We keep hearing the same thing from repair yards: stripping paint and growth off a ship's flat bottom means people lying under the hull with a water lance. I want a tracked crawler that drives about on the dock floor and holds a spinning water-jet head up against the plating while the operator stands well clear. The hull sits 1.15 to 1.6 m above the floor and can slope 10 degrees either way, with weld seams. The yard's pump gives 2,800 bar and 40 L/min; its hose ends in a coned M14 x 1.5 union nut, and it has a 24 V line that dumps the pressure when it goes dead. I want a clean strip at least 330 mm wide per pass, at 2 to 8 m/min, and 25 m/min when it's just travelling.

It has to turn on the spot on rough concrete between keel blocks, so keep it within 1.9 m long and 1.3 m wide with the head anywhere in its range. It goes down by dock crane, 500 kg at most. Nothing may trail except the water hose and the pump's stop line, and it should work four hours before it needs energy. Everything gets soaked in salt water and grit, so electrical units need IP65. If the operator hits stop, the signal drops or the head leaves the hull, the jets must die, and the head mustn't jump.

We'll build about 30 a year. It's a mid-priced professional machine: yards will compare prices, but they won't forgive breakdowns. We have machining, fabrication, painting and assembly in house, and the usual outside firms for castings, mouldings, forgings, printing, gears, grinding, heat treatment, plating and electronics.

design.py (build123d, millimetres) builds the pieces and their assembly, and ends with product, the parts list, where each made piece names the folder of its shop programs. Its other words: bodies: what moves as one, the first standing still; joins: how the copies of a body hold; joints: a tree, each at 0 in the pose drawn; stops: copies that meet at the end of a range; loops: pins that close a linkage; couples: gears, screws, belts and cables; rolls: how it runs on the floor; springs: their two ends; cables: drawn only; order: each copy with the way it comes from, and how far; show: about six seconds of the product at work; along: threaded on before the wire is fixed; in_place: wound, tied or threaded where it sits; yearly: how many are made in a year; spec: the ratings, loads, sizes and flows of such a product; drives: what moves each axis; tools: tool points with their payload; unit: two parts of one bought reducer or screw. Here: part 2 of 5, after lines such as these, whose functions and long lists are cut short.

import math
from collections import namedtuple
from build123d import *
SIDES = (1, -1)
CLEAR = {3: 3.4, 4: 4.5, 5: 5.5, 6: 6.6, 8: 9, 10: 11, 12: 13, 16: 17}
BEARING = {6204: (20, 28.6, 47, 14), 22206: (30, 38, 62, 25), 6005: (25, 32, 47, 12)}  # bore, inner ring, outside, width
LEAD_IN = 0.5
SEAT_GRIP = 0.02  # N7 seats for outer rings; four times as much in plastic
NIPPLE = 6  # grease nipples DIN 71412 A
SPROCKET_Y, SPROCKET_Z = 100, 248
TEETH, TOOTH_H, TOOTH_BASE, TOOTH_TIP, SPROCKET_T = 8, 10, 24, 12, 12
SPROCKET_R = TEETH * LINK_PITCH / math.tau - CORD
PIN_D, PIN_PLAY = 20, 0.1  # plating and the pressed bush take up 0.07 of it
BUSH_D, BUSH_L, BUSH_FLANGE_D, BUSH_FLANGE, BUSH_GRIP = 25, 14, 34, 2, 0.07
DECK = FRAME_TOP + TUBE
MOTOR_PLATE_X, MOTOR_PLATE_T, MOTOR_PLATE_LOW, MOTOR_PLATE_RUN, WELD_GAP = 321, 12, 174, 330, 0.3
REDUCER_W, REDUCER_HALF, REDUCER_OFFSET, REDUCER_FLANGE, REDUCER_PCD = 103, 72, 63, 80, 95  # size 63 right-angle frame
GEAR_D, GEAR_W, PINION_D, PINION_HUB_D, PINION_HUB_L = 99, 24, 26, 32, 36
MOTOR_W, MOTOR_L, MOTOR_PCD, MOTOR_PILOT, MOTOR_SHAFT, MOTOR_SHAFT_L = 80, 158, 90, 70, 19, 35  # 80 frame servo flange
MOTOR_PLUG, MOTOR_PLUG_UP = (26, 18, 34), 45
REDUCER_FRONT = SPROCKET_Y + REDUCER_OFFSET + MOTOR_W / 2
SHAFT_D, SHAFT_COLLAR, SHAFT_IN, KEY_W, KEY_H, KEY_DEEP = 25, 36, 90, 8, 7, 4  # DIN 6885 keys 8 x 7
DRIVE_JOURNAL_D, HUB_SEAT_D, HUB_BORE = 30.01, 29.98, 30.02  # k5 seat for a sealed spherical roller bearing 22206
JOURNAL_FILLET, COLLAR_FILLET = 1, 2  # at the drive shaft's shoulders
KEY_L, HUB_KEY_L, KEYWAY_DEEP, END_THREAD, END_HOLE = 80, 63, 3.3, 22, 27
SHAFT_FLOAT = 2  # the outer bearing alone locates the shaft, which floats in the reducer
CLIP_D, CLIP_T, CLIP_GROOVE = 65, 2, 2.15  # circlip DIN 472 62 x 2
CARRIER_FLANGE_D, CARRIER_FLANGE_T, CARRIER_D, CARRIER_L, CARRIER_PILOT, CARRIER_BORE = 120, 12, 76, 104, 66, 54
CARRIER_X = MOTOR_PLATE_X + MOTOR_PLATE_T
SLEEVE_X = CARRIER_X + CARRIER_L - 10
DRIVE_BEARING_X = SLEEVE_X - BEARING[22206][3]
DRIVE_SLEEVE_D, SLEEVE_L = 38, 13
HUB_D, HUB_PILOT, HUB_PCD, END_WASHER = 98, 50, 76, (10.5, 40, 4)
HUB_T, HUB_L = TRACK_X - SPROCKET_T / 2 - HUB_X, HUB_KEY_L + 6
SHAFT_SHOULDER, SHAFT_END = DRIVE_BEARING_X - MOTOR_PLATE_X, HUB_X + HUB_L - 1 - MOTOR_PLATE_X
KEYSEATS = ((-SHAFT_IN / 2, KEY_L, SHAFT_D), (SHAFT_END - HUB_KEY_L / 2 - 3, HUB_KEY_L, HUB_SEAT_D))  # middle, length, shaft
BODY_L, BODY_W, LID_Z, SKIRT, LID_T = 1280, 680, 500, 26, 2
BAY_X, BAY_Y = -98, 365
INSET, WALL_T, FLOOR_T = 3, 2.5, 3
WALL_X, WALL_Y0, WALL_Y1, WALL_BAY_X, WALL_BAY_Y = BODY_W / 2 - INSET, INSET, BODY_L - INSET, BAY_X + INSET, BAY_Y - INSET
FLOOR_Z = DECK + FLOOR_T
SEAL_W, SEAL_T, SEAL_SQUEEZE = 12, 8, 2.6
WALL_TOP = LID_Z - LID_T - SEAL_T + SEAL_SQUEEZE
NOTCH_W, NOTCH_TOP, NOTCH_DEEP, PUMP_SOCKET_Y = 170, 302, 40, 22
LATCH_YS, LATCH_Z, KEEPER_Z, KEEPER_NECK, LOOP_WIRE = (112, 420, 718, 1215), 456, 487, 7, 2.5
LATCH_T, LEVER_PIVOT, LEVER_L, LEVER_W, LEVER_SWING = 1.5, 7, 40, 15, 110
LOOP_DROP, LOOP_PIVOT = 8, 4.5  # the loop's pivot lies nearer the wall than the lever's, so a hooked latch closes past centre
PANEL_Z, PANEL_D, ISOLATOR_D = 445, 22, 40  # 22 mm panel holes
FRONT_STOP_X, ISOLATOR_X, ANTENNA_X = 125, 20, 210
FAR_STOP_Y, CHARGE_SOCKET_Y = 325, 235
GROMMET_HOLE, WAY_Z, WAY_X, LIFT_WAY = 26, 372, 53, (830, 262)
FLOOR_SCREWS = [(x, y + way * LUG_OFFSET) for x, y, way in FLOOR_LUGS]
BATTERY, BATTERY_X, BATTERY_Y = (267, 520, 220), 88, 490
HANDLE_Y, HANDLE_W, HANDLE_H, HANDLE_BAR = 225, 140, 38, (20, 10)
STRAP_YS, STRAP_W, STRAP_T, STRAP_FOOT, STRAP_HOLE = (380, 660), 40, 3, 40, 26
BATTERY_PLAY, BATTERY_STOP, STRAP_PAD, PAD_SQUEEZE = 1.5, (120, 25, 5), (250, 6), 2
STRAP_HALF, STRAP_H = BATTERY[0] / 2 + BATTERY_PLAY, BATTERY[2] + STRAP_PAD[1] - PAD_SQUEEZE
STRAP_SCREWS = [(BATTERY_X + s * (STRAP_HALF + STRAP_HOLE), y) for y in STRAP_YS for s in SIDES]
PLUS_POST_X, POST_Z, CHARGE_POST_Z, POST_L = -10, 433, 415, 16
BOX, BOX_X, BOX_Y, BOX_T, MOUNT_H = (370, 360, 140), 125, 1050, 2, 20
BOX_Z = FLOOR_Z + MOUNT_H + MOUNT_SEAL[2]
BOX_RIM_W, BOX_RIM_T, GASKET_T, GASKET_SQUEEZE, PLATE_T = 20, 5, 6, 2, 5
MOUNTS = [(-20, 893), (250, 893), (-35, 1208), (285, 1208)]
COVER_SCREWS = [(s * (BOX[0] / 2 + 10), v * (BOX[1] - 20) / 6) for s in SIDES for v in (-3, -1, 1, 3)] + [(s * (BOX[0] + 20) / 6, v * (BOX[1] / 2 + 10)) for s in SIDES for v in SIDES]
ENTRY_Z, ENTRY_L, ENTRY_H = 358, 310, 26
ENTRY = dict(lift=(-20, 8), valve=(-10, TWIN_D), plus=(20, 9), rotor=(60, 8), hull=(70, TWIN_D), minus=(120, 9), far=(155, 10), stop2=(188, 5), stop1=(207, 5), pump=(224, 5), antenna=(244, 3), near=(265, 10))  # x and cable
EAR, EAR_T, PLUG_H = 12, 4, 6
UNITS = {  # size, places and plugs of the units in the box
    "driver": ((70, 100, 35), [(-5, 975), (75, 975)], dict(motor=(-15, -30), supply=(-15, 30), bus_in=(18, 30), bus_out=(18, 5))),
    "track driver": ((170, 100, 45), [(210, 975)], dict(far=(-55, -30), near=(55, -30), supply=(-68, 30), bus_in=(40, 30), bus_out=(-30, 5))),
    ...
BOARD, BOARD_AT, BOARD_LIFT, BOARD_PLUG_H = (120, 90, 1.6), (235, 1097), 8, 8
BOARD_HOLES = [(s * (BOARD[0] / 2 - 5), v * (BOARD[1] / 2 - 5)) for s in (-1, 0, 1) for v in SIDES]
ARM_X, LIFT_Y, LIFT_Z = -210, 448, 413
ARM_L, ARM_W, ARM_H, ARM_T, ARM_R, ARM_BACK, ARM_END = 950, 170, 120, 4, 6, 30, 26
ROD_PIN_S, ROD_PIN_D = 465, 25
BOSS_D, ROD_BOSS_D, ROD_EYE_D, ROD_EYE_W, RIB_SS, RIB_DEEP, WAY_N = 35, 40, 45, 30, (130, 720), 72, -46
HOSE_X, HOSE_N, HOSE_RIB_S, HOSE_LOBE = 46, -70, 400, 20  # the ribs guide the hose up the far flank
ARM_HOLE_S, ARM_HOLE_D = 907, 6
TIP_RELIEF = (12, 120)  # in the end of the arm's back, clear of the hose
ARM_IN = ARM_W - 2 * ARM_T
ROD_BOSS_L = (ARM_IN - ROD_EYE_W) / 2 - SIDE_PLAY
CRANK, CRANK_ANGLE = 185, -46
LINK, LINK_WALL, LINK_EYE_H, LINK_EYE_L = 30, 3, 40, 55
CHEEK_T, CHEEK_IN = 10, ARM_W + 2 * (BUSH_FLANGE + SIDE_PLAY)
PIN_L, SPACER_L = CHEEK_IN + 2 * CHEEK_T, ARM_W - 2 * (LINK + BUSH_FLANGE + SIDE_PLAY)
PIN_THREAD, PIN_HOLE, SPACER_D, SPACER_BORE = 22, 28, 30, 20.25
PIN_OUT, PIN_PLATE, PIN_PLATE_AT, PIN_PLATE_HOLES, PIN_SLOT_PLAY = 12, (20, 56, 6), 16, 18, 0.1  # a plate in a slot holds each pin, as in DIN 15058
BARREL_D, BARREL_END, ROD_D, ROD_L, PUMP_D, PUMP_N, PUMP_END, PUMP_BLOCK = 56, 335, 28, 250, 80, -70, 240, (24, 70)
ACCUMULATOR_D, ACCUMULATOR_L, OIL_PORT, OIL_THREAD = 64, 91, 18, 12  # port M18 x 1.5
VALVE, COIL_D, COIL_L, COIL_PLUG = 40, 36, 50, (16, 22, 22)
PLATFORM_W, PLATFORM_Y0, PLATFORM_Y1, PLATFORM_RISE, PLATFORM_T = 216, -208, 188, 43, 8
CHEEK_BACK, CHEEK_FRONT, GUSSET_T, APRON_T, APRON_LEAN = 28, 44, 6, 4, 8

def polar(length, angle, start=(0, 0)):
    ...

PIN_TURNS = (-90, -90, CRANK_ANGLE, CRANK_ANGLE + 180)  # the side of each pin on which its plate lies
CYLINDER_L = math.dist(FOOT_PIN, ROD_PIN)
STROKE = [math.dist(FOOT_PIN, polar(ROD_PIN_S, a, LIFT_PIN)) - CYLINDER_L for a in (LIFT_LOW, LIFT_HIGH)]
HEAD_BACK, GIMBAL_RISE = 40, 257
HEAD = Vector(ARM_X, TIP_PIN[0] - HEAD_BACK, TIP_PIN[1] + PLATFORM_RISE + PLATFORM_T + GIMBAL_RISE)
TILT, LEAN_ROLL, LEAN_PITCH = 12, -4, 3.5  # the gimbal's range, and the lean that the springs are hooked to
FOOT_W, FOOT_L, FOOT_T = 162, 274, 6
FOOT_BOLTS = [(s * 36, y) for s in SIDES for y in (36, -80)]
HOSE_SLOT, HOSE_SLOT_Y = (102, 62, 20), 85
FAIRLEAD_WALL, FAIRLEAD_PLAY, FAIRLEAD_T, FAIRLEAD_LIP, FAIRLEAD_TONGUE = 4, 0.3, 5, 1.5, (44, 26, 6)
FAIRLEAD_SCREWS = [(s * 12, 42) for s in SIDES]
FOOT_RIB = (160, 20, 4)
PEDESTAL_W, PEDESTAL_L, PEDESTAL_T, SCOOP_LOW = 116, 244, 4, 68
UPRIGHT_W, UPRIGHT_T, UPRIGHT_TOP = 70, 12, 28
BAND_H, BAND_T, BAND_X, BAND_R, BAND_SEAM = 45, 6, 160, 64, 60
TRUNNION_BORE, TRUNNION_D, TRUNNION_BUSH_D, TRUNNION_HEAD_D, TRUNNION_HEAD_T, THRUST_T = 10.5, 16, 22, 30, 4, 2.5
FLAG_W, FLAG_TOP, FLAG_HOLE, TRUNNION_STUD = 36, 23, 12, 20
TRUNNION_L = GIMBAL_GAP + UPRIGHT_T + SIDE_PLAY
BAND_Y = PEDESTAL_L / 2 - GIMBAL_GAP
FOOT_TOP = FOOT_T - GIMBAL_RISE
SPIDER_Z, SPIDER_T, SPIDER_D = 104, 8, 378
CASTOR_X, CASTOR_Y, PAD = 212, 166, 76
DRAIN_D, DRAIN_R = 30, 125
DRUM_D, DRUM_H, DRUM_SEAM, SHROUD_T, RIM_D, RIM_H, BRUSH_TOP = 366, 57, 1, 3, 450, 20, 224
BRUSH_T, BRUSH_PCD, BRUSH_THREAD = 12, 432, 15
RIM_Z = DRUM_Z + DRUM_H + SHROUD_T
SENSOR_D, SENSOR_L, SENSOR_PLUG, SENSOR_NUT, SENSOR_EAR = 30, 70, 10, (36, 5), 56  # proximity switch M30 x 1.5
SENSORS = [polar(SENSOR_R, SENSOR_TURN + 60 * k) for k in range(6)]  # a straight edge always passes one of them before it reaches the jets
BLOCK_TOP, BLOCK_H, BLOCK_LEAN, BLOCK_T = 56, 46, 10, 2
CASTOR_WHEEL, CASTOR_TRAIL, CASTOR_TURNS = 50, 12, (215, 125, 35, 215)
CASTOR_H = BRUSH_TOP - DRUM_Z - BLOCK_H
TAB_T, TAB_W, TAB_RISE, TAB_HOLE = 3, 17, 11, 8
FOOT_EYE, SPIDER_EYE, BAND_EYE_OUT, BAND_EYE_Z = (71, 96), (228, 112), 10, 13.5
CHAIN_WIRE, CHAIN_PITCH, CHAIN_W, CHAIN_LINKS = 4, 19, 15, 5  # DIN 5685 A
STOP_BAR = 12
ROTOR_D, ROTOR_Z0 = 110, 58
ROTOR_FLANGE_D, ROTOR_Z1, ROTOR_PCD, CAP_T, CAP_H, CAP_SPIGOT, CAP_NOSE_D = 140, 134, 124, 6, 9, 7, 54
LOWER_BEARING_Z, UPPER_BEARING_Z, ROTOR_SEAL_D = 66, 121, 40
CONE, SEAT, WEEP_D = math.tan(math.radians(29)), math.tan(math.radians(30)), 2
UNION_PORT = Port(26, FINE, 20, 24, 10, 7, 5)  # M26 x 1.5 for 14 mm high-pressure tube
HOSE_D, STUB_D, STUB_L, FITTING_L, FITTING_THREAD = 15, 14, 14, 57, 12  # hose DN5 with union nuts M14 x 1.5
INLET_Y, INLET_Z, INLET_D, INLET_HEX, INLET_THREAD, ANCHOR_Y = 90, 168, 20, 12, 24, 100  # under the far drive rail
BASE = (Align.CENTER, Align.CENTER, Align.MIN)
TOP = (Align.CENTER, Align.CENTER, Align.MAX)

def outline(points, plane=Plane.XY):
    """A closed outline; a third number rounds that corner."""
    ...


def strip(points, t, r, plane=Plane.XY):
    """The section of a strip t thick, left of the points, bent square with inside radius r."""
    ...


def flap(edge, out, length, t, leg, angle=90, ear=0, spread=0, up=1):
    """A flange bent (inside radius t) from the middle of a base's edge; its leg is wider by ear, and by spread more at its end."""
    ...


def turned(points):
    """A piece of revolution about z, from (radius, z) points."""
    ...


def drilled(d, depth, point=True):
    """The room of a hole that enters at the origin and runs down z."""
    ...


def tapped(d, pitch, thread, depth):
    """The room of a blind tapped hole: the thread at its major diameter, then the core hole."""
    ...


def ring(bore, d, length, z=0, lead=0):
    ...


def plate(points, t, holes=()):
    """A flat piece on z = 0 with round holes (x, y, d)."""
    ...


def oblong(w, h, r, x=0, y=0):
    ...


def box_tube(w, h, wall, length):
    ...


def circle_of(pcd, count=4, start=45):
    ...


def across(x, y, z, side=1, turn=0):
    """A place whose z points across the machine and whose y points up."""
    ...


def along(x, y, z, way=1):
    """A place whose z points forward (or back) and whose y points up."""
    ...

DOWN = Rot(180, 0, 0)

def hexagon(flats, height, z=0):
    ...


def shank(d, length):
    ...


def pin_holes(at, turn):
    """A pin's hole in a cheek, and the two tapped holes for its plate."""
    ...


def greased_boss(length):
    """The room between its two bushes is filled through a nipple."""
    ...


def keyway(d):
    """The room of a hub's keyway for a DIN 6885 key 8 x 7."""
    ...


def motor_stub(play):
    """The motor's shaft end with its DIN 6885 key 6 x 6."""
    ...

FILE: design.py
def make_reducer_input():
    a, b, step, end = PINION_HUB_D / 2, PINION_D / 2, -4 - PINION_HUB_L, 1 - REDUCER_FLANGE - GEAR_D / 2
    with BuildPart() as part:
        add(turned([(0, -4), (a, -4), (a, step), (b, step), (b, end), (0, end)]))
        add(motor_stub(0.02), mode=Mode.SUBTRACT)
    return part.part


def motor_core(play):
    a, b = MOTOR_SHAFT / 2 + play, 20.5 + play
    return turned([(0, -3), (a, -3), (a, 25 - play), (b, 25 - play), (b, 85 + play), (a, 85 + play), (a, MOTOR_L - 20 + play), (0, MOTOR_L - 20 + play)])


def make_track_motor():
    with BuildPart() as part:
        Box(MOTOR_W, MOTOR_W, 8, align=BASE)
        with BuildSketch(Plane.XY.offset(8)):
            Rectangle(MOTOR_W, MOTOR_W)
            with Locations(*circle_of(MOTOR_PCD + 6)):
                Rectangle(16, 16, mode=Mode.SUBTRACT)
        extrude(amount=MOTOR_L - 8)
        Cylinder(MOTOR_PILOT / 2 - 0.02, 3, align=TOP)
        with Locations((0, (MOTOR_W + MOTOR_PLUG[1]) / 2, MOTOR_PLUG_UP)):
            Box(*MOTOR_PLUG)  # angled plug for power, brake and encoder
        add(motor_core(0.05), mode=Mode.SUBTRACT)
        with Locations(*circle_of(MOTOR_PCD)):
            Cylinder(CLEAR[5] / 2, 8, align=BASE, mode=Mode.SUBTRACT)
    return part.part


def make_motor_shaft():
    with BuildPart() as part:
        add(motor_core(0))
        add(motor_stub(0))
    return part.part


def key_shape(z, length, d):
    """A key's outline on the floor of its seat in the drive shaft."""
    with BuildSketch() as sketch:
        SlotOverall(length, KEY_W, rotation=90)
    return Plane((d / 2 - KEY_DEEP, 0, z), x_dir=(0, 1, 0), z_dir=(1, 0, 0)) * sketch.sketch


def make_key(length, d):
    with BuildPart() as part:
        extrude(key_shape(0, length, d), KEY_H)
    return part.part


def make_drive_shaft():
    r, c, journal, seat = SHAFT_D / 2, SHAFT_COLLAR / 2, DRIVE_JOURNAL_D / 2, HUB_SEAT_D / 2
    collar, step = SHAFT_FLOAT + COLLAR_FILLET, SLEEVE_X - MOTOR_PLATE_X
    with BuildPart() as part:
        add(turned([(0, -SHAFT_IN), (r - 1, -SHAFT_IN), (r, 1 - SHAFT_IN), (r, collar, COLLAR_FILLET), (c, collar), (c, SHAFT_SHOULDER), (journal, SHAFT_SHOULDER, JOURNAL_FILLET), (journal, step),
                    (seat, step), (seat, SHAFT_END - 1), (seat - 1, SHAFT_END), (0, SHAFT_END)]))
        with Locations((0, 0, SHAFT_END)):
            add(tapped(10, 1.5, END_THREAD, END_HOLE), mode=Mode.SUBTRACT)
        for keyseat in KEYSEATS:
            extrude(key_shape(*keyseat), KEY_H, mode=Mode.SUBTRACT)
    return part.part


def make_bearing_carrier():
    """Bearing, circlip and seal go in from the sprocket's side."""
    seat, shoulder, clip = (BEARING[22206][2] - SEAT_GRIP) / 2, DRIVE_BEARING_X - CARRIER_X, SLEEVE_X - CARRIER_X
    bore, pilot, flange, tube = CARRIER_BORE / 2, CARRIER_PILOT / 2, CARRIER_FLANGE_D / 2, CARRIER_D / 2
    with BuildPart() as part:
        add(turned([(bore, -6), (pilot - 1, -6), (pilot, -5), (pilot, 0), (flange, 0), (flange, CARRIER_FLANGE_T - 1), (flange - 1, CARRIER_FLANGE_T), (tube, CARRIER_FLANGE_T, 2.5), (tube, CARRIER_L - 1), (tube - 1, CARRIER_L),
                    (seat + LEAD_IN, CARRIER_L), (seat, CARRIER_L - LEAD_IN), (seat, clip + CLIP_GROOVE), (CLIP_D / 2, clip + CLIP_GROOVE), (CLIP_D / 2, clip), (seat, clip), (seat, shoulder), (bore, shoulder)]))
        with Locations(*circle_of(REDUCER_PCD)):
            Cylinder(CLEAR[8] / 2, CARRIER_FLANGE_T, align=BASE, mode=Mode.SUBTRACT)
    return part.part


def make_circlip():
    with BuildPart() as part:
        with BuildSketch():
            Circle(CLIP_D / 2)
            Circle(CLIP_D / 2 - 5.5, mode=Mode.SUBTRACT)
            Rectangle(CLIP_D, 14, align=(Align.MIN, Align.CENTER), mode=Mode.SUBTRACT)
        extrude(amount=CLIP_T)
    return part.part


def make_drive_sleeve():
    return ring(HUB_BORE, DRIVE_SLEEVE_D, SLEEVE_L, 0, LEAD_IN)


def make_sprocket_hub():
    bore, pilot = HUB_BORE / 2, HUB_PILOT / 2
    with BuildPart() as part:
        add(turned([(bore, LEAD_IN), (bore + LEAD_IN, 0), (HUB_D / 2 - 1, 0), (HUB_D / 2, 1), (HUB_D / 2, HUB_T), (pilot, HUB_T), (pilot, HUB_L - 1), (pilot - 1, HUB_L), (bore, HUB_L)]))
        extrude(keyway(HUB_BORE), HUB_L, mode=Mode.SUBTRACT)
        with Locations(*circle_of(HUB_PCD)):
            Cylinder(5, HUB_L, align=BASE, mode=Mode.SUBTRACT)
    return part.part


def make_sprocket():
    tip = SPROCKET_R + TOOTH_H
    with BuildPart() as part:
        with BuildSketch():
            Circle(SPROCKET_R)
            with PolarLocations(0, TEETH):
                add(outline([(SPROCKET_R - 3, -TOOTH_BASE / 2 - 1), (tip, -TOOTH_TIP / 2, 3), (tip, TOOTH_TIP / 2, 3), (SPROCKET_R - 3, TOOTH_BASE / 2 + 1)]))
            Circle(HUB_PILOT / 2 + 0.15, mode=Mode.SUBTRACT)
            with Locations(*circle_of(HUB_PCD)):
                Circle(CLEAR[10] / 2, mode=Mode.SUBTRACT)
        extrude(amount=SPROCKET_T)
    return part.part


# ---------------------------------------------------------------- body
def body_plan(inset, r=0):
    """The L-shaped plan, so far inside the lid's skirt."""
    x, y0, y1, bay_x, bay_y = BODY_W / 2 - inset, inset, BODY_L - inset, BAY_X + inset, BAY_Y - inset
    return [(-x, y0, r), (x, y0, r), (x, y1, r), (bay_x, y1, r), (bay_x, bay_y, r and r + WALL_T), (-x, bay_y, r)]


def make_floor():
    with BuildPart() as part:
        extrude(outline(body_plan(INSET + WALL_T, WALL_T)), FLOOR_T)
        with BuildSketch():
            with Locations(*[(s * MOTOR_PLATE_X, 0) for s in SIDES]):  # the reducers stand through the rear corners
                RectangleRounded(2 * (REDUCER_W + 6), 2 * (REDUCER_FRONT + 6), 2)
            with Locations(*[(s * WALL_X, 0) for s in SIDES]):  # and so do the motor plates
                RectangleRounded(2 * (WALL_X - MOTOR_PLATE_X + 6), 2 * (MOTOR_PLATE_RUN + 6), 2)
            with Locations((0, WALL_Y0)):
                Rectangle(NOTCH_W + 2 * WALL_T, 2 * (NOTCH_DEEP + WALL_T))
            with Locations(*FLOOR_SCREWS, *STRAP_SCREWS):
                Circle(CLEAR[8] / 2)
            with Locations(*MOUNTS):
                Circle(CLEAR[6] / 2)
        extrude(amount=FLOOR_T, mode=Mode.SUBTRACT)
    return part.part


def make_outer_wall():
    with BuildPart() as part:
        extrude(strip([(-WALL_X, WALL_BAY_Y), (-WALL_X, WALL_Y0), (WALL_X, WALL_Y0), (WALL_X, WALL_Y1)], WALL_T, WALL_T, Plane.XY.offset(DECK)), WALL_TOP - DECK)
        with Locations((0, WALL_Y0, NOTCH_TOP)):
            Box(NOTCH_W, 20, NOTCH_TOP, align=TOP, mode=Mode.SUBTRACT)
        with BuildSketch(Plane.YZ):  # arches over the bearing carriers
            with Locations((SPROCKET_Y, SPROCKET_Z - 20)):
                SlotCenterToCenter(40, CARRIER_FLANGE_D + 4, rotation=90)
        extrude(amount=BODY_W, both=True, mode=Mode.SUBTRACT)
        with BuildSketch(Plane.YZ):
            with Locations(*[(y, PANEL_Z) for y in (FAR_STOP_Y, CHARGE_SOCKET_Y)]):
                Circle(PANEL_D / 2 + 0.25)
        extrude(amount=-BODY_W, mode=Mode.SUBTRACT)
    return part.part


def make_bay_wall():
    with BuildPart() as part:
        extrude(strip([(WALL_X - WALL_T, WALL_Y1), (WALL_BAY_X, WALL_Y1), (WALL_BAY_X, WALL_BAY_Y), (WALL_T - WALL_X, WALL_BAY_Y)], WALL_T, WALL_T, Plane.XY.offset(DECK)), WALL_TOP - DECK)
        for x, d in ((FRONT_STOP_X, PANEL_D), (ANTENNA_X, PANEL_D), (ISOLATOR_X, ISOLATOR_D)):
            with Locations(along(x, WALL_Y1, PANEL_Z)):
                Cylinder(d / 2 + 0.25, 10, mode=Mode.SUBTRACT)
        with Locations(along(ARM_X + WAY_X, WALL_BAY_Y, WAY_Z), across(WALL_BAY_X, *LIFT_WAY)):
            Cylinder(GROMMET_HOLE / 2, 10, mode=Mode.SUBTRACT)
    return part.part


def make_notch():
    """The pocket in the rear wall; its back lies on z = 0 and y is up."""
    high, leg = NOTCH_TOP - DECK - WALL_T, NOTCH_DEEP - 2 * WALL_T
    with BuildPart() as part:
        Box(NOTCH_W - 2 * WALL_T, high, WALL_T, align=(Align.CENTER, Align.MIN, Align.MIN))
        for s in SIDES:
            add(flap((s * (NOTCH_W / 2 - WALL_T), high / 2, 0), (s, 0), high, WALL_T, leg))
        add(flap((0, high, 0), (0, 1), NOTCH_W - 2 * WALL_T, WALL_T, leg, ear=WALL_T - 0.3))
        with Locations(Location((0, high + 2 * WALL_T, WALL_Y0 + NOTCH_DEEP + WALL_T - PUMP_SOCKET_Y), (90, 0, 0))):
            Cylinder(PANEL_D / 2 + 0.25, 4 * WALL_T, mode=Mode.SUBTRACT)
    return part.part


def make_lid():
    plan, leg = body_plan(2 * LID_T), SKIRT - 2 * LID_T
    with BuildPart() as part:
        extrude(outline(plan), -LID_T)
        for k, (a, b) in enumerate(zip(plan, plan[1:] + plan[:1])):
            a, b = Vector(a[:2]), Vector(b[:2])
            way = (b - a).normalized()
            a, b = a + way * (6 if k == 4 else 0), b - way * (SKIRT + 6 if k == 3 else 0)  # the skirts part at the inner corner
            add(flap((a + b) / 2, (way.Y, -way.X), (b - a).length, LID_T, leg, ear=LID_T - 0.3, up=-1))
    return part.part


def make_lid_seal():
    """It is stuck into the skirt's bend, so that the whole edge of the wall bears on it."""
    with BuildPart() as part:
        extrude(outline(body_plan(LID_T)), -SEAL_T)
        fillet(part.faces().sort_by(Axis.Z)[-1].edges(), LID_T)
        extrude(outline(body_plan(LID_T + SEAL_W)), -SEAL_T, mode=Mode.SUBTRACT)
    return part.part


def make_latch():
    """Base of a weld-on toggle latch, with the rivet for its lever over the origin."""
    with BuildPart() as part:
        extrude(outline(oblong(22, 54, 4, 0, -21)), LATCH_T)
        for s in SIDES:
            extrude(outline([(-4.5, 1), (4.5, 1), (4.5, 11, 4), (-4.5, 11, 4)], Plane.YZ.offset(s * (LEVER_W / 2 + 0.95))), LATCH_T / 2, both=True)
        with Locations(Location((0, 0, LEVER_PIVOT), (0, 90, 0))):
            Cylinder(1.5, LEVER_W + 2)
    return part.part


def make_latch_lever():
    """Its heel meets the base when it is fully open."""
    reach = 6.5
    heel = polar(reach, LEVER_SWING - 90 + math.degrees(math.acos((LEVER_PIVOT - LATCH_T) / reach)), (0, LEVER_PIVOT))
    with BuildPart() as part:
        extrude(outline([(-LEVER_L, 4), (8 - LEVER_L, LATCH_T), (-6, LATCH_T), (4.5, 3, 4), heel, (-14, 11, 8), (-LEVER_L, 7, 2)], Plane.YZ), LEVER_W / 2, both=True)
        for y, z, d in ((0, LEVER_PIVOT, 3), (-LOOP_DROP, LOOP_PIVOT, LOOP_WIRE)):
            with Locations(Location((0, y, z), (0, 90, 0))):
                Cylinder(d / 2 + 0.1, LEVER_W, mode=Mode.SUBTRACT)
    return part.part


def make_latch_loop():
    reach = LATCH_Z - LOOP_DROP - KEEPER_Z - (KEEPER_NECK + LOOP_WIRE) / 2
    with BuildPart() as part:
        with BuildLine() as path:
            FilletPolyline((0, 0), (11, 0), (11, reach), (-11, reach), (-11, 0), (-0.2, 0), radius=2)
        with BuildSketch(Plane.YZ):
            Circle(LOOP_WIRE / 2)
        sweep(path=path.line)
    return part.part


def make_keeper():
    return turned([(0, 0), (6, 0), (6, 1.5), (KEEPER_NECK / 2, 1.5), (KEEPER_NECK / 2, 5.5), (6, 5.5), (6, 8, 2), (0, 8)])


def panel_unit(d, depth, face):
    """A threaded barrel that passes the wall, and what stands outside it."""
    return turned([(0, -depth), (d / 2 - 1, -depth), (d / 2 - 1, -14), (d / 2, -14), (d / 2, 0), *face])


def make_stop_button():
    return panel_unit(PANEL_D, 36, [(15, 0), (15, 8), (10, 10), (10, 20), (20, 20), (20, 32, 9), (0, 32)])


def make_charge_socket():
    return panel_unit(PANEL_D, 26, [(15, 0), (15, 3), (12, 3), (12, 16, 2), (0, 16)])


def make_pump_socket():
    return panel_unit(PANEL_D, 26, [(14, 0), (14, 3), (10, 3), (10, 10, 2), (0, 10)])


def make_antenna():
    return panel_unit(PANEL_D, 18, [(24, 0), (22, 18, 8), (0, 18)])


def make_isolator():
    with BuildPart() as part:
        add(panel_unit(ISOLATOR_D, 48, [(28, 0), (28, 8, 3), (0, 8)]))
        extrude(outline(oblong(50, 14, 6), Plane.XY.offset(8)), 20)
    return part.part


def hose_stub():
    """The male end for a hose's union nut, with its seat."""
    bore, mouth = UNION_PORT.bore / 2, UNION_PORT.mouth / 2
    return turned([(bore, 0), (STUB_D / 2, 0), (STUB_D / 2, STUB_L), (mouth, STUB_L), (bore, STUB_L - (mouth - bore) / SEAT)])


def make_water_inlet():
    """Straight bulkhead coupling: the pump's hose comes in level from behind."""
    with BuildPart() as part:
        add(hexagon(27, INLET_HEX, -INLET_HEX))
        Cylinder(INLET_D / 2, INLET_THREAD, align=BASE)
        Cylinder(UNION_PORT.bore / 2, 2 * INLET_THREAD, mode=Mode.SUBTRACT)
        with Locations(Pos(0, 0, INLET_THREAD), Pos(0, 0, -INLET_HEX) * DOWN):
            add(hose_stub())
    return part.part


def make_hose_fitting():
    """Union nut, coned nipple and crimped ferrule, from the end of the stub."""
    nose = cone(UNION_PORT, 0, 6, -1, 4)
    with BuildPart() as part:
        add(hexagon(19, FITTING_THREAD + 8, -FITTING_THREAD))
        with Locations((0, 0, 3)):
            Cylinder(STUB_D / 2, 3 + FITTING_THREAD, align=TOP, mode=Mode.SUBTRACT)
        with Locations(Location((0, 0, 1.5), (90, 0, 0))):
            Cylinder(WEEP_D / 2, 19, align=BASE, mode=Mode.SUBTRACT)
        Cylinder(2, 2 * FITTING_L, mode=Mode.SUBTRACT)
        add(turned([*nose, (6, 12), (10, 14), (10, FITTING_L), (2, FITTING_L)]))
    return part.part


# ---------------------------------------------------------------- battery and control box
def make_battery():
    w, l, h = BATTERY
    with BuildPart() as part:
        Box(w, l, h, align=BASE)
        fillet(part.edges().filter_by(Axis.Z, reverse=False), 10)
        chamfer(part.faces().sort_by(Axis.Z)[-1].edges(), 3)
        with Locations(*[along(x - BATTERY_X, l / 2, POST_Z - FLOOR_Z) for x in (PLUS_POST_X, ENTRY["minus"][0])], along(0, -l / 2, CHARGE_POST_Z - FLOOR_Z, -1)):
            Cylinder(12, POST_L, align=BASE)
        half, top = HANDLE_W / 2 - HANDLE_BAR[1], h + HANDLE_H - HANDLE_BAR[1]
        for s in SIDES:
            extrude(strip([(-half, h), (-half, top), (half, top), (half, h)], HANDLE_BAR[1], 6, Plane.XZ.offset(s * HANDLE_Y)), HANDLE_BAR[0] / 2, both=True)
    return part.part


def make_battery_strap():
    half, high = STRAP_HALF, STRAP_H
    with BuildPart() as part:
        extrude(strip([(-half - STRAP_FOOT, 0), (-half, 0), (-half, high), (half, high), (half, 0), (half + STRAP_FOOT, 0)], STRAP_T, STRAP_T, Plane.XZ), STRAP_W / 2, both=True)
        with Locations(*[(s * (half + STRAP_HOLE), 0) for s in SIDES]):
            Cylinder(CLEAR[8] / 2, STRAP_T, align=BASE, mode=Mode.SUBTRACT)
    return part.part

def make_strap_pad():
    return plate(oblong(STRAP_PAD[0], STRAP_W, 0), STRAP_PAD[1])


def make_battery_stop():
    w, high, t = BATTERY_STOP
    return plate([(-w / 2, 0), (w / 2, 0), (w / 2, high, 8), (-w / 2, high, 8)], t)


def make_rubber_mount():
    with BuildPart() as part:
        Cylinder(10, MOUNT_H, align=BASE)
        with Locations(Pos(0, 0, 0), Pos(0, 0, MOUNT_H) * DOWN):
            add(shank(6, 16))
    return part.part


def in_box(points):
    return [(x - BOX_X, y - BOX_Y) for x, y in points]


def make_control_box():
    # The four corner seams are welded tight, reliefs included; the beads aren't drawn
    w, l, h = BOX
    with BuildPart() as part:
        Box(w - 4 * BOX_T, l - 4 * BOX_T, BOX_T, align=BASE)
        for s in SIDES:
            add(flap((s * (w / 2 - 2 * BOX_T), 0, 0), (s, 0), l - 4 * BOX_T, BOX_T, h - 2 * BOX_T, ear=BOX_T - 0.3))
            add(flap((0, s * (l / 2 - 2 * BOX_T), 0), (0, s), w - 4 * BOX_T, BOX_T, h - 2 * BOX_T, ear=BOX_T - 0.3))
        with Locations(*in_box(MOUNTS)):
            Cylinder(CLEAR[6] / 2, BOX_T, align=BASE, mode=Mode.SUBTRACT)
        extrude(outline(oblong(ENTRY_L, ENTRY_H, 6, 0, ENTRY_Z - BOX_Z), Plane.XZ), l, mode=Mode.SUBTRACT)
    return part.part


def box_top(t, hole, opening):
    w, l = BOX[0] - 2 * BOX_T, BOX[1] - 2 * BOX_T
    with BuildPart() as part:
        add(plate(oblong(w + 2 * BOX_RIM_W, l + 2 * BOX_RIM_W, 8), t, [(x, y, hole) for x, y in COVER_SCREWS]))
        if opening:
            extrude(outline(oblong(w, l, 3)), t, mode=Mode.SUBTRACT)
    return part.part


def make_box_rim():
    return box_top(BOX_RIM_T, 5, True)


def make_box_gasket():
    return box_top(GASKET_T, 8.5, True)


def make_box_cover():
    return box_top(BOX_T, CLEAR[5], False)


def make_cable_entry():
    """Membrane plate that snaps into the box's wall and grips each cable."""
    with BuildPart() as part:
        extrude(outline(oblong(ENTRY_L + 10, ENTRY_H + 10, 10)), 6)
        extrude(outline(oblong(ENTRY_L, ENTRY_H, 6)), -BOX_T)
        extrude(outline(oblong(ENTRY_L + 1.6, ENTRY_H + 1.6, 6.8), Plane.XY.offset(-BOX_T)), -2)
        for x, d in ENTRY.values():
            with Locations((x - BOX_X, 0)):
                Cylinder(d / 2 + 0.2, 20, mode=Mode.SUBTRACT)
    return part.part


UNIT_SCREWS = [(x, y + s * (size[1] + EAR) / 2) for size, places, _ in UNITS.values() for x, y in places for s in SIDES]
BOARD_SCREWS = [(BOARD_AT[0] + x, BOARD_AT[1] + y) for x, y in BOARD_HOLES]


def make_mounting_plate():
    holes = [(*p, d) for points, d in ((MOUNTS, CLEAR[6]), (UNIT_SCREWS, 4), (BOARD_SCREWS, 3)) for p in in_box(points)]
    return plate(oblong(BOX[0] - 16, BOX[1] - 16, 5), PLATE_T, holes)


def make_unit(name):
    """A cased unit with two fixing ears and its plugs on top."""
    (w, l, h), _, plugs = UNITS[name]
    with BuildPart() as part:
        extrude(outline(oblong(w, l, 3)), h)
        extrude(outline(oblong(w / 2, l + 2 * EAR, 3)), EAR_T)
        with Locations(*[(x, y, h) for x, y in plugs.values()]):
            Box(14, 14, PLUG_H, align=BASE)
        with Locations(*[(0, s * (l + EAR) / 2) for s in SIDES]):
            Cylinder(CLEAR[4] / 2, EAR_T, align=BASE, mode=Mode.SUBTRACT)
    return part.part


def make_board_spacer():
    with BuildPart() as part:
        add(hexagon(5.5, BOARD_LIFT))
        add(shank(3, 3.5))
        with Locations((0, 0, BOARD_LIFT)):
            add(drilled(3, 6, False), mode=Mode.SUBTRACT)
    return part.part


def make_control_board():
    return plate(oblong(*BOARD[:2], 0), BOARD[2], [(x, y, 3.2) for x, y in BOARD_HOLES])


# ---------------------------------------------------------------- arm: x along it, y up, z across
def make_arm():
    low = ARM_BACK - ARM_H
    with BuildPart() as part:
        section = Plane((-ARM_END, 0, 0), x_dir=(0, 0, -1), z_dir=(1, 0, 0))
        extrude(strip([(ARM_W / 2, low), (ARM_W / 2, ARM_BACK), (-ARM_W / 2, ARM_BACK), (-ARM_W / 2, low)], ARM_T, ARM_R, section), ARM_L + 2 * ARM_END)
        with BuildSketch():
            with Locations((0, 0), (ARM_L, 0)):
                Circle(BUSH_D / 2)
            with Locations((ROD_PIN_S, 0)):
                Circle(ROD_PIN_D / 2)
        extrude(amount=ARM_W, both=True, mode=Mode.SUBTRACT)
        with Locations(Location((ARM_HOLE_S, ARM_BACK, 0), (90, 0, 0))):
            Cylinder(ARM_HOLE_D / 2, ARM_T, align=BASE, mode=Mode.SUBTRACT)
        extrude(outline(oblong(2 * TIP_RELIEF[0], TIP_RELIEF[1], 8, ARM_L + ARM_END), Plane.XZ.offset(-ARM_BACK)), ARM_T, mode=Mode.SUBTRACT)
    return part.part


def make_arm_boss():
    return greased_boss(ARM_IN)


def make_rod_boss():
    with BuildPart() as part:
        add(ring(ROD_PIN_D, ROD_BOSS_D, ROD_BOSS_L, 0, LEAD_IN))
        with Locations(Location((0, 0, ROD_BOSS_L / 2), (90, 0, 0))):
            Cylinder(3, ROD_BOSS_D, align=BASE, mode=Mode.SUBTRACT)
    return part.part


def make_arm_rib():
    half, top, relief, low = ARM_IN / 2, ARM_BACK - ARM_T, ARM_R + 3, HOSE_N - HOSE_LOBE
    points = [(-half, -RIB_DEEP), (HOSE_X - HOSE_LOBE, -RIB_DEEP, 4), (HOSE_X - HOSE_LOBE, low, 12), (half, low), (half, top - relief), (half - relief, top), (relief - half, top), (-half, top - relief)]
    return plate(points, ARM_T, [(-WAY_X, WAY_N, GROMMET_HOLE), (HOSE_X, HOSE_N, GROMMET_HOLE)])


def make_hose_rib():
    half, inner, low, top = ARM_IN / 2, HOSE_X - HOSE_LOBE, HOSE_N - HOSE_LOBE, HOSE_N + HOSE_LOBE
    return plate([(inner, low, 12), (half, low), (half, top + HOSE_LOBE), (inner, top, 16)], ARM_T, [(HOSE_X, HOSE_N, GROMMET_HOLE)])


def make_link():
    return box_tube(LINK, LINK, LINK_WALL, ARM_L - 2 * LINK_EYE_L + LINK_EYE_H)


def make_link_eye():
    with BuildPart() as part:
        with Locations(((LINK_EYE_L - LINK_EYE_H) / 2, 0, 0)):
            Box(LINK_EYE_L, LINK_EYE_H, LINK)
        Hole(BUSH_D / 2)
        with Locations(Rot(0, -90, 0)):
            Cylinder(NIPPLE / 2, LINK_EYE_H, align=BASE, mode=Mode.SUBTRACT)
    return part.part


def pin(d, length, out=0):
    r, half = (d - PIN_PLAY) / 2, length / 2
    return turned([(0, -half - out), (r - 1, -half - out), (r, 1 - half - out), (r, half - 1), (r - 1, half), (0, half)])


PIN_SLOT_X, PIN_SLOT_Z, PIN_SLOT_W = PIN_PLATE_AT - PIN_PLATE[0] / 2 - PIN_SLOT_PLAY, -(PIN_L + PIN_PLATE[2]) / 2, PIN_PLATE[2] + 2 * PIN_SLOT_PLAY


def make_pivot_pin():
    """Its plate keeps it from turning in the cheeks; with the plate off, it draws out to the far side."""
    with BuildPart() as part:
        add(pin(PIN_D, PIN_L, PIN_OUT))
        with Locations((0, 0, PIN_L / 2)):
            add(tapped(12, 1.75, PIN_THREAD, PIN_HOLE), mode=Mode.SUBTRACT)
        with Locations((PIN_SLOT_X, 0, PIN_SLOT_Z)):
            Box(PIN_D, PIN_D, PIN_SLOT_W, align=(Align.MIN, Align.CENTER, Align.CENTER), mode=Mode.SUBTRACT)
    return part.part


def make_pin_plate():
    return plate(oblong(*PIN_PLATE[:2], 2), PIN_PLATE[2], [(0, s * PIN_PLATE_HOLES, CLEAR[8]) for s in SIDES])


def make_rod_pin():
    return pin(ROD_PIN_D, ARM_W - 6)


def make_link_spacer():
    return ring(SPACER_BORE, SPACER_D, SPACER_L, -SPACER_L / 2, LEAD_IN)


OIL_PORT_AT = Location((PUMP_BLOCK[0], PUMP_N, 0), (0, -90, 0))


def make_cylinder():
    """Barrel, pump block and motor of the lift cylinder, from its foot along x."""
    (start, face), low = PUMP_BLOCK, PUMP_N - PUMP_D / 2 - 1
    with BuildPart() as part:
        Cylinder(20, SPACER_L)
        extrude(outline([(0, -15), (start, -34), (start, low, 10), (face, low), (face, 30), (start, 30), (0, 15)]), PUMP_D / 2 + 1, both=True)
        for n, d, end in ((0, BARREL_D, BARREL_END), (PUMP_N, PUMP_D, PUMP_END)):
            with Locations(Location((face, n, 0), (0, 90, 0))):
                Cylinder(d / 2, end - face, align=BASE)
        with Locations(Location((BARREL_END, 0, 0), (0, 90, 0))):
            Cylinder(ROD_D / 2 + 0.05, BARREL_END - (CYLINDER_L + STROKE[0] - ROD_L), align=TOP, mode=Mode.SUBTRACT)
        Cylinder(PIN_D / 2, SPACER_L, mode=Mode.SUBTRACT)
        with Locations(OIL_PORT_AT):
            add(drilled(OIL_PORT, OIL_THREAD + 3, False), mode=Mode.SUBTRACT)
    return part.part


COIL_PLUG_AT = ((COIL_D + COIL_PLUG[0]) / 2 - 2, -(VALVE + COIL_L) / 2, VALVE / 2)


def make_blocking_valve():
    """It stands between the piston and the accumulator, and is shut without power."""
    with BuildPart() as part:
        Box(VALVE, VALVE, VALVE, align=BASE)
        add(shank(OIL_PORT, OIL_THREAD))
        with Locations(Location((0, -VALVE / 2, VALVE / 2), (90, 0, 0))):
            Cylinder(COIL_D / 2, COIL_L, align=BASE)
        with Locations(COIL_PLUG_AT):
            Box(*COIL_PLUG)
        with Locations((0, 0, VALVE)):
            add(drilled(OIL_PORT, OIL_THREAD + 3, False), mode=Mode.SUBTRACT)
    return part.part


def make_accumulator():
    """The arm's spring, 14 N/mm at the head when that presses with 700 N. The arm's own weight, 12 to 20 bar, leaves it empty."""
    r, end = ACCUMULATOR_D / 2, ACCUMULATOR_L - 10
    with BuildPart() as part:
        add(shank(OIL_PORT, OIL_THREAD))
        add(hexagon(30, 18))
        add(turned([(0, 17), (r, 17, 20), (r, end, 18), (12, end), (12, ACCUMULATOR_L, 2), (0, ACCUMULATOR_L)]))
    return part.part


def make_cylinder_rod():
    with BuildPart() as part:
        Cylinder(ROD_EYE_D / 2, ROD_EYE_W)
        with Locations(Rot(0, 90, 0)):
            Cylinder(ROD_D / 2, ROD_L, align=TOP)
        Cylinder(ROD_PIN_D / 2, ROD_EYE_W, mode=Mode.SUBTRACT)
    return part.part


# ---------------------------------------------------------------- platform: sizes from the tip pin
def on_crank(u, v):
    return polar(v, CRANK_ANGLE + 90, polar(u, CRANK_ANGLE))


def cheek_edge(z):
    """The point of the cheek's front edge at that height."""
    y0, z0 = on_crank(0, CHEEK_FRONT)
    return (y0 + (z - z0) / math.tan(math.radians(CRANK_ANGLE)), z)


APRON_LOW = cheek_edge(-104)
APRON_TOP = (PLATFORM_Y1 - 2, PLATFORM_RISE)
APRON_H = 132


def make_platform():
    with BuildPart() as part:
        add(plate(oblong(PLATFORM_W, PLATFORM_Y1 - PLATFORM_Y0, 8, 0, (PLATFORM_Y0 + PLATFORM_Y1) / 2), PLATFORM_T, [(x, y - HEAD_BACK, 8) for x, y in FOOT_BOLTS]))
        extrude(outline(oblong(*HOSE_SLOT, 0, HOSE_SLOT_Y - HEAD_BACK)), PLATFORM_T, mode=Mode.SUBTRACT)
    return part.part


def tip_cheek(holes):
    heel = (-CHEEK_BACK - 2, on_crank(0, -CHEEK_BACK)[1] + (-CHEEK_BACK - 2 - on_crank(0, -CHEEK_BACK)[0]) * math.tan(math.radians(CRANK_ANGLE)))
    points = [(heel[0] + 4, PLATFORM_RISE), (*heel, 30), (*on_crank(CRANK + CHEEK_BACK, -CHEEK_BACK), 26), (*on_crank(CRANK + CHEEK_BACK, CHEEK_FRONT), 30), cheek_edge(PLATFORM_RISE)]
    return plate(points, CHEEK_T, holes)


def make_tip_cheek():
    return tip_cheek([(0, 0, PIN_D), (*on_crank(CRANK, 0), PIN_D)])


def make_far_tip_cheek():
    return tip_cheek(pin_holes((0, 0), PIN_TURNS[2]) + pin_holes(on_crank(CRANK, 0), PIN_TURNS[3]))


def make_gusset():
    return plate([cheek_edge(PLATFORM_RISE), APRON_LOW, (APRON_LOW[0] + 10, APRON_LOW[1] + 2), APRON_TOP], GUSSET_T)


def make_apron():
    return plate(oblong(CHEEK_IN + 2, APRON_H, 2, 0, -APRON_H / 2), APRON_T)


# ---------------------------------------------------------------- pedestal and gimbal
def stop_height(half):
    """How far from the pivot an edge of that half length lies if it meets the band at full tilt."""
    return (BAND_H / 2 + half * math.sin(math.radians(TILT))) / math.cos(math.radians(TILT))


def round_slot(by):
    """The outline so far outside the hose's slot."""
    w, l, r = HOSE_SLOT
    return outline(oblong(w + 2 * by, l + 2 * by, r + by, 0, HOSE_SLOT_Y))


def make_pedestal_foot():
    with BuildPart() as part:
        add(plate(oblong(FOOT_W, FOOT_L, 24), FOOT_T, [(*p, CLEAR[8]) for p in FOOT_BOLTS] + [(*p, 5) for p in FAIRLEAD_SCREWS]))
        extrude(round_slot(0), FOOT_T, mode=Mode.SUBTRACT)
    return part.part


def make_fairlead():
    """It lines the slot in the foot and the platform, with rounded mouths for the hose and the cables."""
    deep = FOOT_T + PLATFORM_T
    with BuildPart() as part:
        extrude(round_slot(FAIRLEAD_LIP), FAIRLEAD_T)
        add(plate(oblong(*FAIRLEAD_TONGUE, 0, FAIRLEAD_SCREWS[0][1]), FAIRLEAD_T, [(*p, CLEAR[5]) for p in FAIRLEAD_SCREWS]))
        extrude(round_slot(-FAIRLEAD_PLAY), -deep)
        extrude(round_slot(-FAIRLEAD_WALL), deep, both=True, mode=Mode.SUBTRACT)
        for end, r in ((0, FAIRLEAD_WALL - 1), (-1, FAIRLEAD_WALL)):
            fillet(part.faces().sort_by(Axis.Z)[end].inner_wires().sort_by(SortBy.LENGTH)[-1].edges(), r)
    return part.part


def make_pedestal_half():
    w, l, high = PEDESTAL_W / 2, PEDESTAL_L / 2, -stop_height(PEDESTAL_W / 2) - FOOT_TOP
    with BuildPart() as part:
        extrude(strip([(w, 0), (w, l), (-w, l), (-w, 0)], PEDESTAL_T, PEDESTAL_T), high)
        extrude(outline([(-10, SCOOP_LOW), (l - 34, SCOOP_LOW, 80), (l - 26, high), (-10, high)], Plane.YZ), PEDESTAL_W, both=True, mode=Mode.SUBTRACT)
    return part.part


def make_foot_rib():
    length, high, t = FOOT_RIB
    return plate([(-length / 2, 0), (length / 2, 0), (length / 2, high, 3), (-length / 2, high, 3)], t)


def make_pedestal_post():
    half = UPRIGHT_W / 2
    return plate([(-half, FOOT_TOP), (half, FOOT_TOP), (half, UPRIGHT_TOP, 10), (-half, UPRIGHT_TOP, 10)], UPRIGHT_T, [(0, 0, TRUNNION_BUSH_D)])


def make_gimbal_half():
    with BuildPart() as part:
        extrude(strip([(-BAND_SEAM, -BAND_Y), (BAND_X, -BAND_Y), (BAND_X, BAND_Y), (BAND_SEAM, BAND_Y)], BAND_T, BAND_R), BAND_H / 2, both=True)
        with Locations(along(0, -BAND_Y, 0), across(BAND_X, 0, 0)):
            Cylinder(TRUNNION_BORE / 2, 3 * BAND_T, mode=Mode.SUBTRACT)
    return part.part


def make_trunnion():
    a, b, c, length = TRUNNION_BORE / 2, (TRUNNION_D - 0.2) / 2, TRUNNION_HEAD_D / 2, TRUNNION_L
    return turned([(a, 0), (b - LEAD_IN, 0), (b, LEAD_IN), (b, length), (c, length), (c, length + TRUNNION_HEAD_T - 1), (c - 1, length + TRUNNION_HEAD_T), (a, length + TRUNNION_HEAD_T)])


def make_roll_trunnion():
    a, b, top = FLAG_HOLE / 2 - 0.1, (TRUNNION_D - 0.2) / 2, TRUNNION_L + TRUNNION_HEAD_T
    return turned([(0, -TRUNNION_STUD), (4, -TRUNNION_STUD), (5, 1 - TRUNNION_STUD), (5, 0), (b - LEAD_IN, 0), (b, LEAD_IN), (b, TRUNNION_L), (a, TRUNNION_L), (a, top - 1), (a - 1, top), (0, top)])


def make_trunnion_flag():
    """The head of a roll trunnion, which a 36 spanner holds."""
    half = FLAG_W / 2
    return plate([(-half, FLAG_TOP, 2), (-half, -half, half - 1), (half, -half, half - 1), (half, FLAG_TOP, 2)], TRUNNION_HEAD_T, [(0, 0, FLAG_HOLE)])


def make_trunnion_bush():
    a, b, c = TRUNNION_D / 2, (TRUNNION_BUSH_D + 0.08) / 2, TRUNNION_HEAD_D / 2
    return turned([(a, -THRUST_T), (c, -THRUST_T), (c, 0), (b, 0), (b, UPRIGHT_T - 1), (b - LEAD_IN, UPRIGHT_T), (a + LEAD_IN, UPRIGHT_T), (a, UPRIGHT_T - LEAD_IN)])


def make_foot_eye():
    half, top = TAB_W / 2, TAB_RISE + TAB_W / 2
    return plate([(-half, 0), (half, 0), (half, top, half - 1), (-half, top, half - 1)], TAB_T, [(0, TAB_RISE, TAB_HOLE)])


def make_band_eye():
    half, out = BAND_H / 2, BAND_EYE_OUT + TAB_W / 2
    return plate([(0, -half), (out, -half, 8), (out, half, 8), (0, half)], TAB_T, [(BAND_EYE_OUT, s * BAND_EYE_Z, TAB_HOLE) for s in (-1, 0, 1)])


# ---------------------------------------------------------------- shroud
CORNERS = [(1, 1), (1, -1), (-1, -1), (-1, 1)]


def make_spider():
    with BuildPart() as part:
        with BuildSketch() as plan:
            Circle(SPIDER_D / 2)
            for s, v in CORNERS:
                x, y = s * CASTOR_X, v * CASTOR_Y
                add(outline([(x - s * PAD / 2, y + v * PAD / 2, 8), (x + s * PAD / 2, y + v * PAD / 2, 8), (x + s * PAD / 2, v * (SPIDER_EYE[1] - 10), 14), (s * 130, v * 50), (s * 90, v * 120)]))
                with Locations((x, y)):
                    Circle(18, mode=Mode.SUBTRACT)  # for the castor's nut
            Circle(ROTOR_D / 2 + 0.15, mode=Mode.SUBTRACT)
            with Locations(*circle_of(ROTOR_PCD, 4, 0)):
                Circle(CLEAR[6] / 2, mode=Mode.SUBTRACT)
            with Locations(*circle_of(2 * DRAIN_R)):
                Circle(DRAIN_D / 2, mode=Mode.SUBTRACT)
        extrude(amount=SPIDER_T)
    return part.part


DRUM_ARC = 360 * (1 - DRUM_SEAM / (math.pi * (DRUM_D - SHROUD_T)))


def make_drum():
    """Its seam, at the rear, is welded from inside."""
    with BuildPart() as part:
        revolve(outline(oblong(SHROUD_T, DRUM_H, 0, (SHROUD_T - DRUM_D) / 2, DRUM_H / 2), Plane.YZ), Axis.Z, DRUM_ARC)
    return part.part


def make_shroud_flange():
    with BuildPart() as part:
        with BuildSketch():
            Circle(RIM_D / 2)
            for at in SENSORS:
                SlotCenterPoint((at[0] / 2, at[1] / 2), at, SENSOR_EAR)
            Circle(DRUM_D / 2 - SHROUD_T, mode=Mode.SUBTRACT)
        extrude(amount=SHROUD_T)
        with Locations(*circle_of(BRUSH_PCD, 6, 0)):
            Hole(CLEAR[5] / 2)
        with Locations(*SENSORS):
            Hole(SENSOR_D / 2 + 0.25)
    return part.part


def make_hull_sensor():
    r, tee, end = SENSOR_D / 2, 10, -SENSOR_L - SENSOR_PLUG
    return turned([(0, 0), (r - 1, 0), (r, -1), (r, -SENSOR_L), (tee, -SENSOR_L), (tee, end), (0, end)])


def make_rim():
    return ring(RIM_D - 2 * SHROUD_T, RIM_D, RIM_H)


def make_brush():
    b, high = RIM_D / 2 - SHROUD_T - 0.3, BRUSH_TOP - RIM_Z
    with BuildPart() as part:
        add(turned([(b - BRUSH_T, 0), (b, 0), (b, RIM_H + 0.5), (RIM_D / 2, RIM_H + 0.5), (RIM_D / 2, high), (b - 6, high), (b - 6, RIM_H), (b - BRUSH_T, RIM_H - 4)]))
        with Locations(*[Pos(*p) * DOWN for p in circle_of(BRUSH_PCD, 6, 0)]):
            add(drilled(5, BRUSH_THREAD, False), mode=Mode.SUBTRACT)
    return part.part


def make_yoke_leg():
    half = UPRIGHT_W / 2
    return plate([(-half, -UPRIGHT_TOP, 26), (half, -UPRIGHT_TOP, 26), (half, SPIDER_Z), (-half, SPIDER_Z)], UPRIGHT_T, [(0, 0, TRUNNION_BUSH_D)])


def make_spider_eye():
    return make_foot_eye()


def make_tilt_stop():
    with BuildPart() as part:
        Box(STOP_BAR, STOP_BAR, UPRIGHT_W)
    return part.part


def make_castor_block():
    # A tapered box with open corners
    flat, lean = BLOCK_TOP - 4 * BLOCK_T, math.radians(BLOCK_LEAN)
    leg = (BLOCK_H - 2 * BLOCK_T + BLOCK_T * math.sin(lean)) / math.cos(lean)
    with BuildPart() as part:
        Box(flat, flat, BLOCK_T, align=TOP)
        for out in ((1, 0), (0, 1), (-1, 0), (0, -1)):
            add(flap((out[0] * flat / 2, out[1] * flat / 2, 0), out, flat, BLOCK_T, leg, 90 - BLOCK_LEAN, BLOCK_T - 0.5, leg * math.sin(lean), -1))
        Hole(CLEAR[10] / 2)
    return part.part


def make_castor_stem():
    with BuildPart() as part:
        add(turned([(0, 0), (17, 0), (19, 5), (8, 5), (8, 11), (0, 11)]))
        add(shank(10, 16))
    return part.part


def make_castor_fork():
    axle_z = CASTOR_H - CASTOR_WHEEL / 2
    with BuildPart() as part:
        add(ring(16.2, 48, 6, 5.2))
        for s in SIDES:
            extrude(outline([(-20, 8), (20, 8), (CASTOR_TRAIL + 16, axle_z + 17, 14), (CASTOR_TRAIL - 16, axle_z + 17, 14)], Plane.XZ.offset(s * 12.5)), 1.25, both=True)
        with Locations(Location((CASTOR_TRAIL, 0, axle_z), (90, 0, 0))):
            Cylinder(4, 32)
    return part.part


def make_castor_wheel():
    r = CASTOR_WHEEL / 2
    return turned([(4.1, -11), (9, -11), (9, -8), (r - 7, -8), (r - 6, -10), (r, -10, 4), (r, 10, 4), (r - 6, 10), (r - 7, 8), (9, 8), (9, 11), (4.1, 11)])


# ---------------------------------------------------------------- centring springs
LEVEL = Pos(HEAD)
ROLLED = LEVEL * Rot(0, LEAN_ROLL, 0)
PITCHED = ROLLED * Rot(LEAN_PITCH, 0, 0)
BAND_CORNER = polar(BAND_R + BAND_T, 45, (BAND_X - BAND_R - BAND_T, BAND_Y - BAND_R - BAND_T))
BAND_EYE = polar(BAND_EYE_OUT, 45, BAND_CORNER)
TAUT_LINKS = {1: 2, -1: 1}  # near and far


def point(frame, x, y, z):
    return (frame * Pos(x, y, z)).position


# Each roll spring runs from the foot to a link of its chain; the front pitch springs hang in the band's top holes, the rear ones in the middle holes
CHAIN_ENDS = [(point(LEVEL, s * FOOT_EYE[0], v * FOOT_EYE[1], FOOT_TOP + TAB_RISE + 2), point(ROLLED, s * BAND_EYE[0], v * BAND_EYE[1], -BAND_EYE_Z - 0.8)) for s, v in CORNERS]
ROLL_ENDS = [(a, b - (b - a).normalized() * (TAUT_LINKS[s] * CHAIN_PITCH + 0.5)) for (a, b), (s, v) in zip(CHAIN_ENDS, CORNERS)]
PITCH_ENDS = [(point(ROLLED, s * (BAND_EYE[0] + 1), v * BAND_EYE[1], BAND_EYE_Z * (v > 0) + 1), point(PITCHED, s * (SPIDER_EYE[0] - 1), v * SPIDER_EYE[1], SPIDER_Z - TAB_RISE - 1)) for s, v in CORNERS]


def span(ends):
    return round(sum((b - a).length for a, b in ends) / len(ends))


ROLL_SPRING = dict(wire=3, outer=24, active_coils=38, free_length=158, fitted_length=span(ROLL_ENDS))
PITCH_SPRING = dict(wire=2.5, outer=18, active_coils=26, free_length=94, fitted_length=span(PITCH_ENDS))


def make_chain(taut):
    """It hangs from the origin: so many links are taut, and the rest dangle."""
    with BuildPart() as link:
        with BuildLine(Plane.XZ) as path:
            half, low = (CHAIN_W - CHAIN_WIRE) / 2, -CHAIN_PITCH - CHAIN_WIRE
            for s, z in ((1, -half), (-1, low + half)):
                CenterArc((0, z), half, 90 - 90 * s, 180)
                Line((s * half, -half), (s * half, low + half))
        with BuildSketch(Plane.YZ):
            Circle(CHAIN_WIRE / 2)
        sweep(path=path.line)
    with BuildPart() as part:
        hook = Vector()
        for k in range(CHAIN_LINKS):
            swing = Rot(55 if k == taut else 0, 0, 0)
            add(Pos(hook) * swing * Rot(0, 0, 90 * k) * Pos(0, 0, CHAIN_WIRE / 2 - 0.2 if k else 0) * link.part)
            hook += point(swing, 0, 0, -CHAIN_PITCH - (0.4 if k else CHAIN_WIRE / 2 + 0.2))
    return part.part


def coil(spring):
    return ring(spring["outer"] - 2 * spring["wire"], spring["outer"], spring["fitted_length"])


def make_roll_spring():
    return coil(ROLL_SPRING)


def make_pitch_spring():
    return coil(PITCH_SPRING)


# ---------------------------------------------------------------- nozzle rotor
BEARING_W, SEAT_R, FLOATING_R = BEARING[6005][3], (BEARING[6005][2] - SEAT_GRIP) / 2, (BEARING[6005][2] + SEAT_GRIP) / 2
ROTOR_SLEEVE_Z = UPPER_BEARING_Z + BEARING_W
JOURNAL_TOP, CAP_TOP = ROTOR_SLEEVE_Z + SLEEVE_L, ROTOR_Z1 + CAP_H


def seat_foot(port):
    """How deep the seat runs out into the bore."""
    return port.deep + (port.mouth - port.bore) / 2 / SEAT


def weep_depth(port):
    return (port.thread + port.deep) / 2
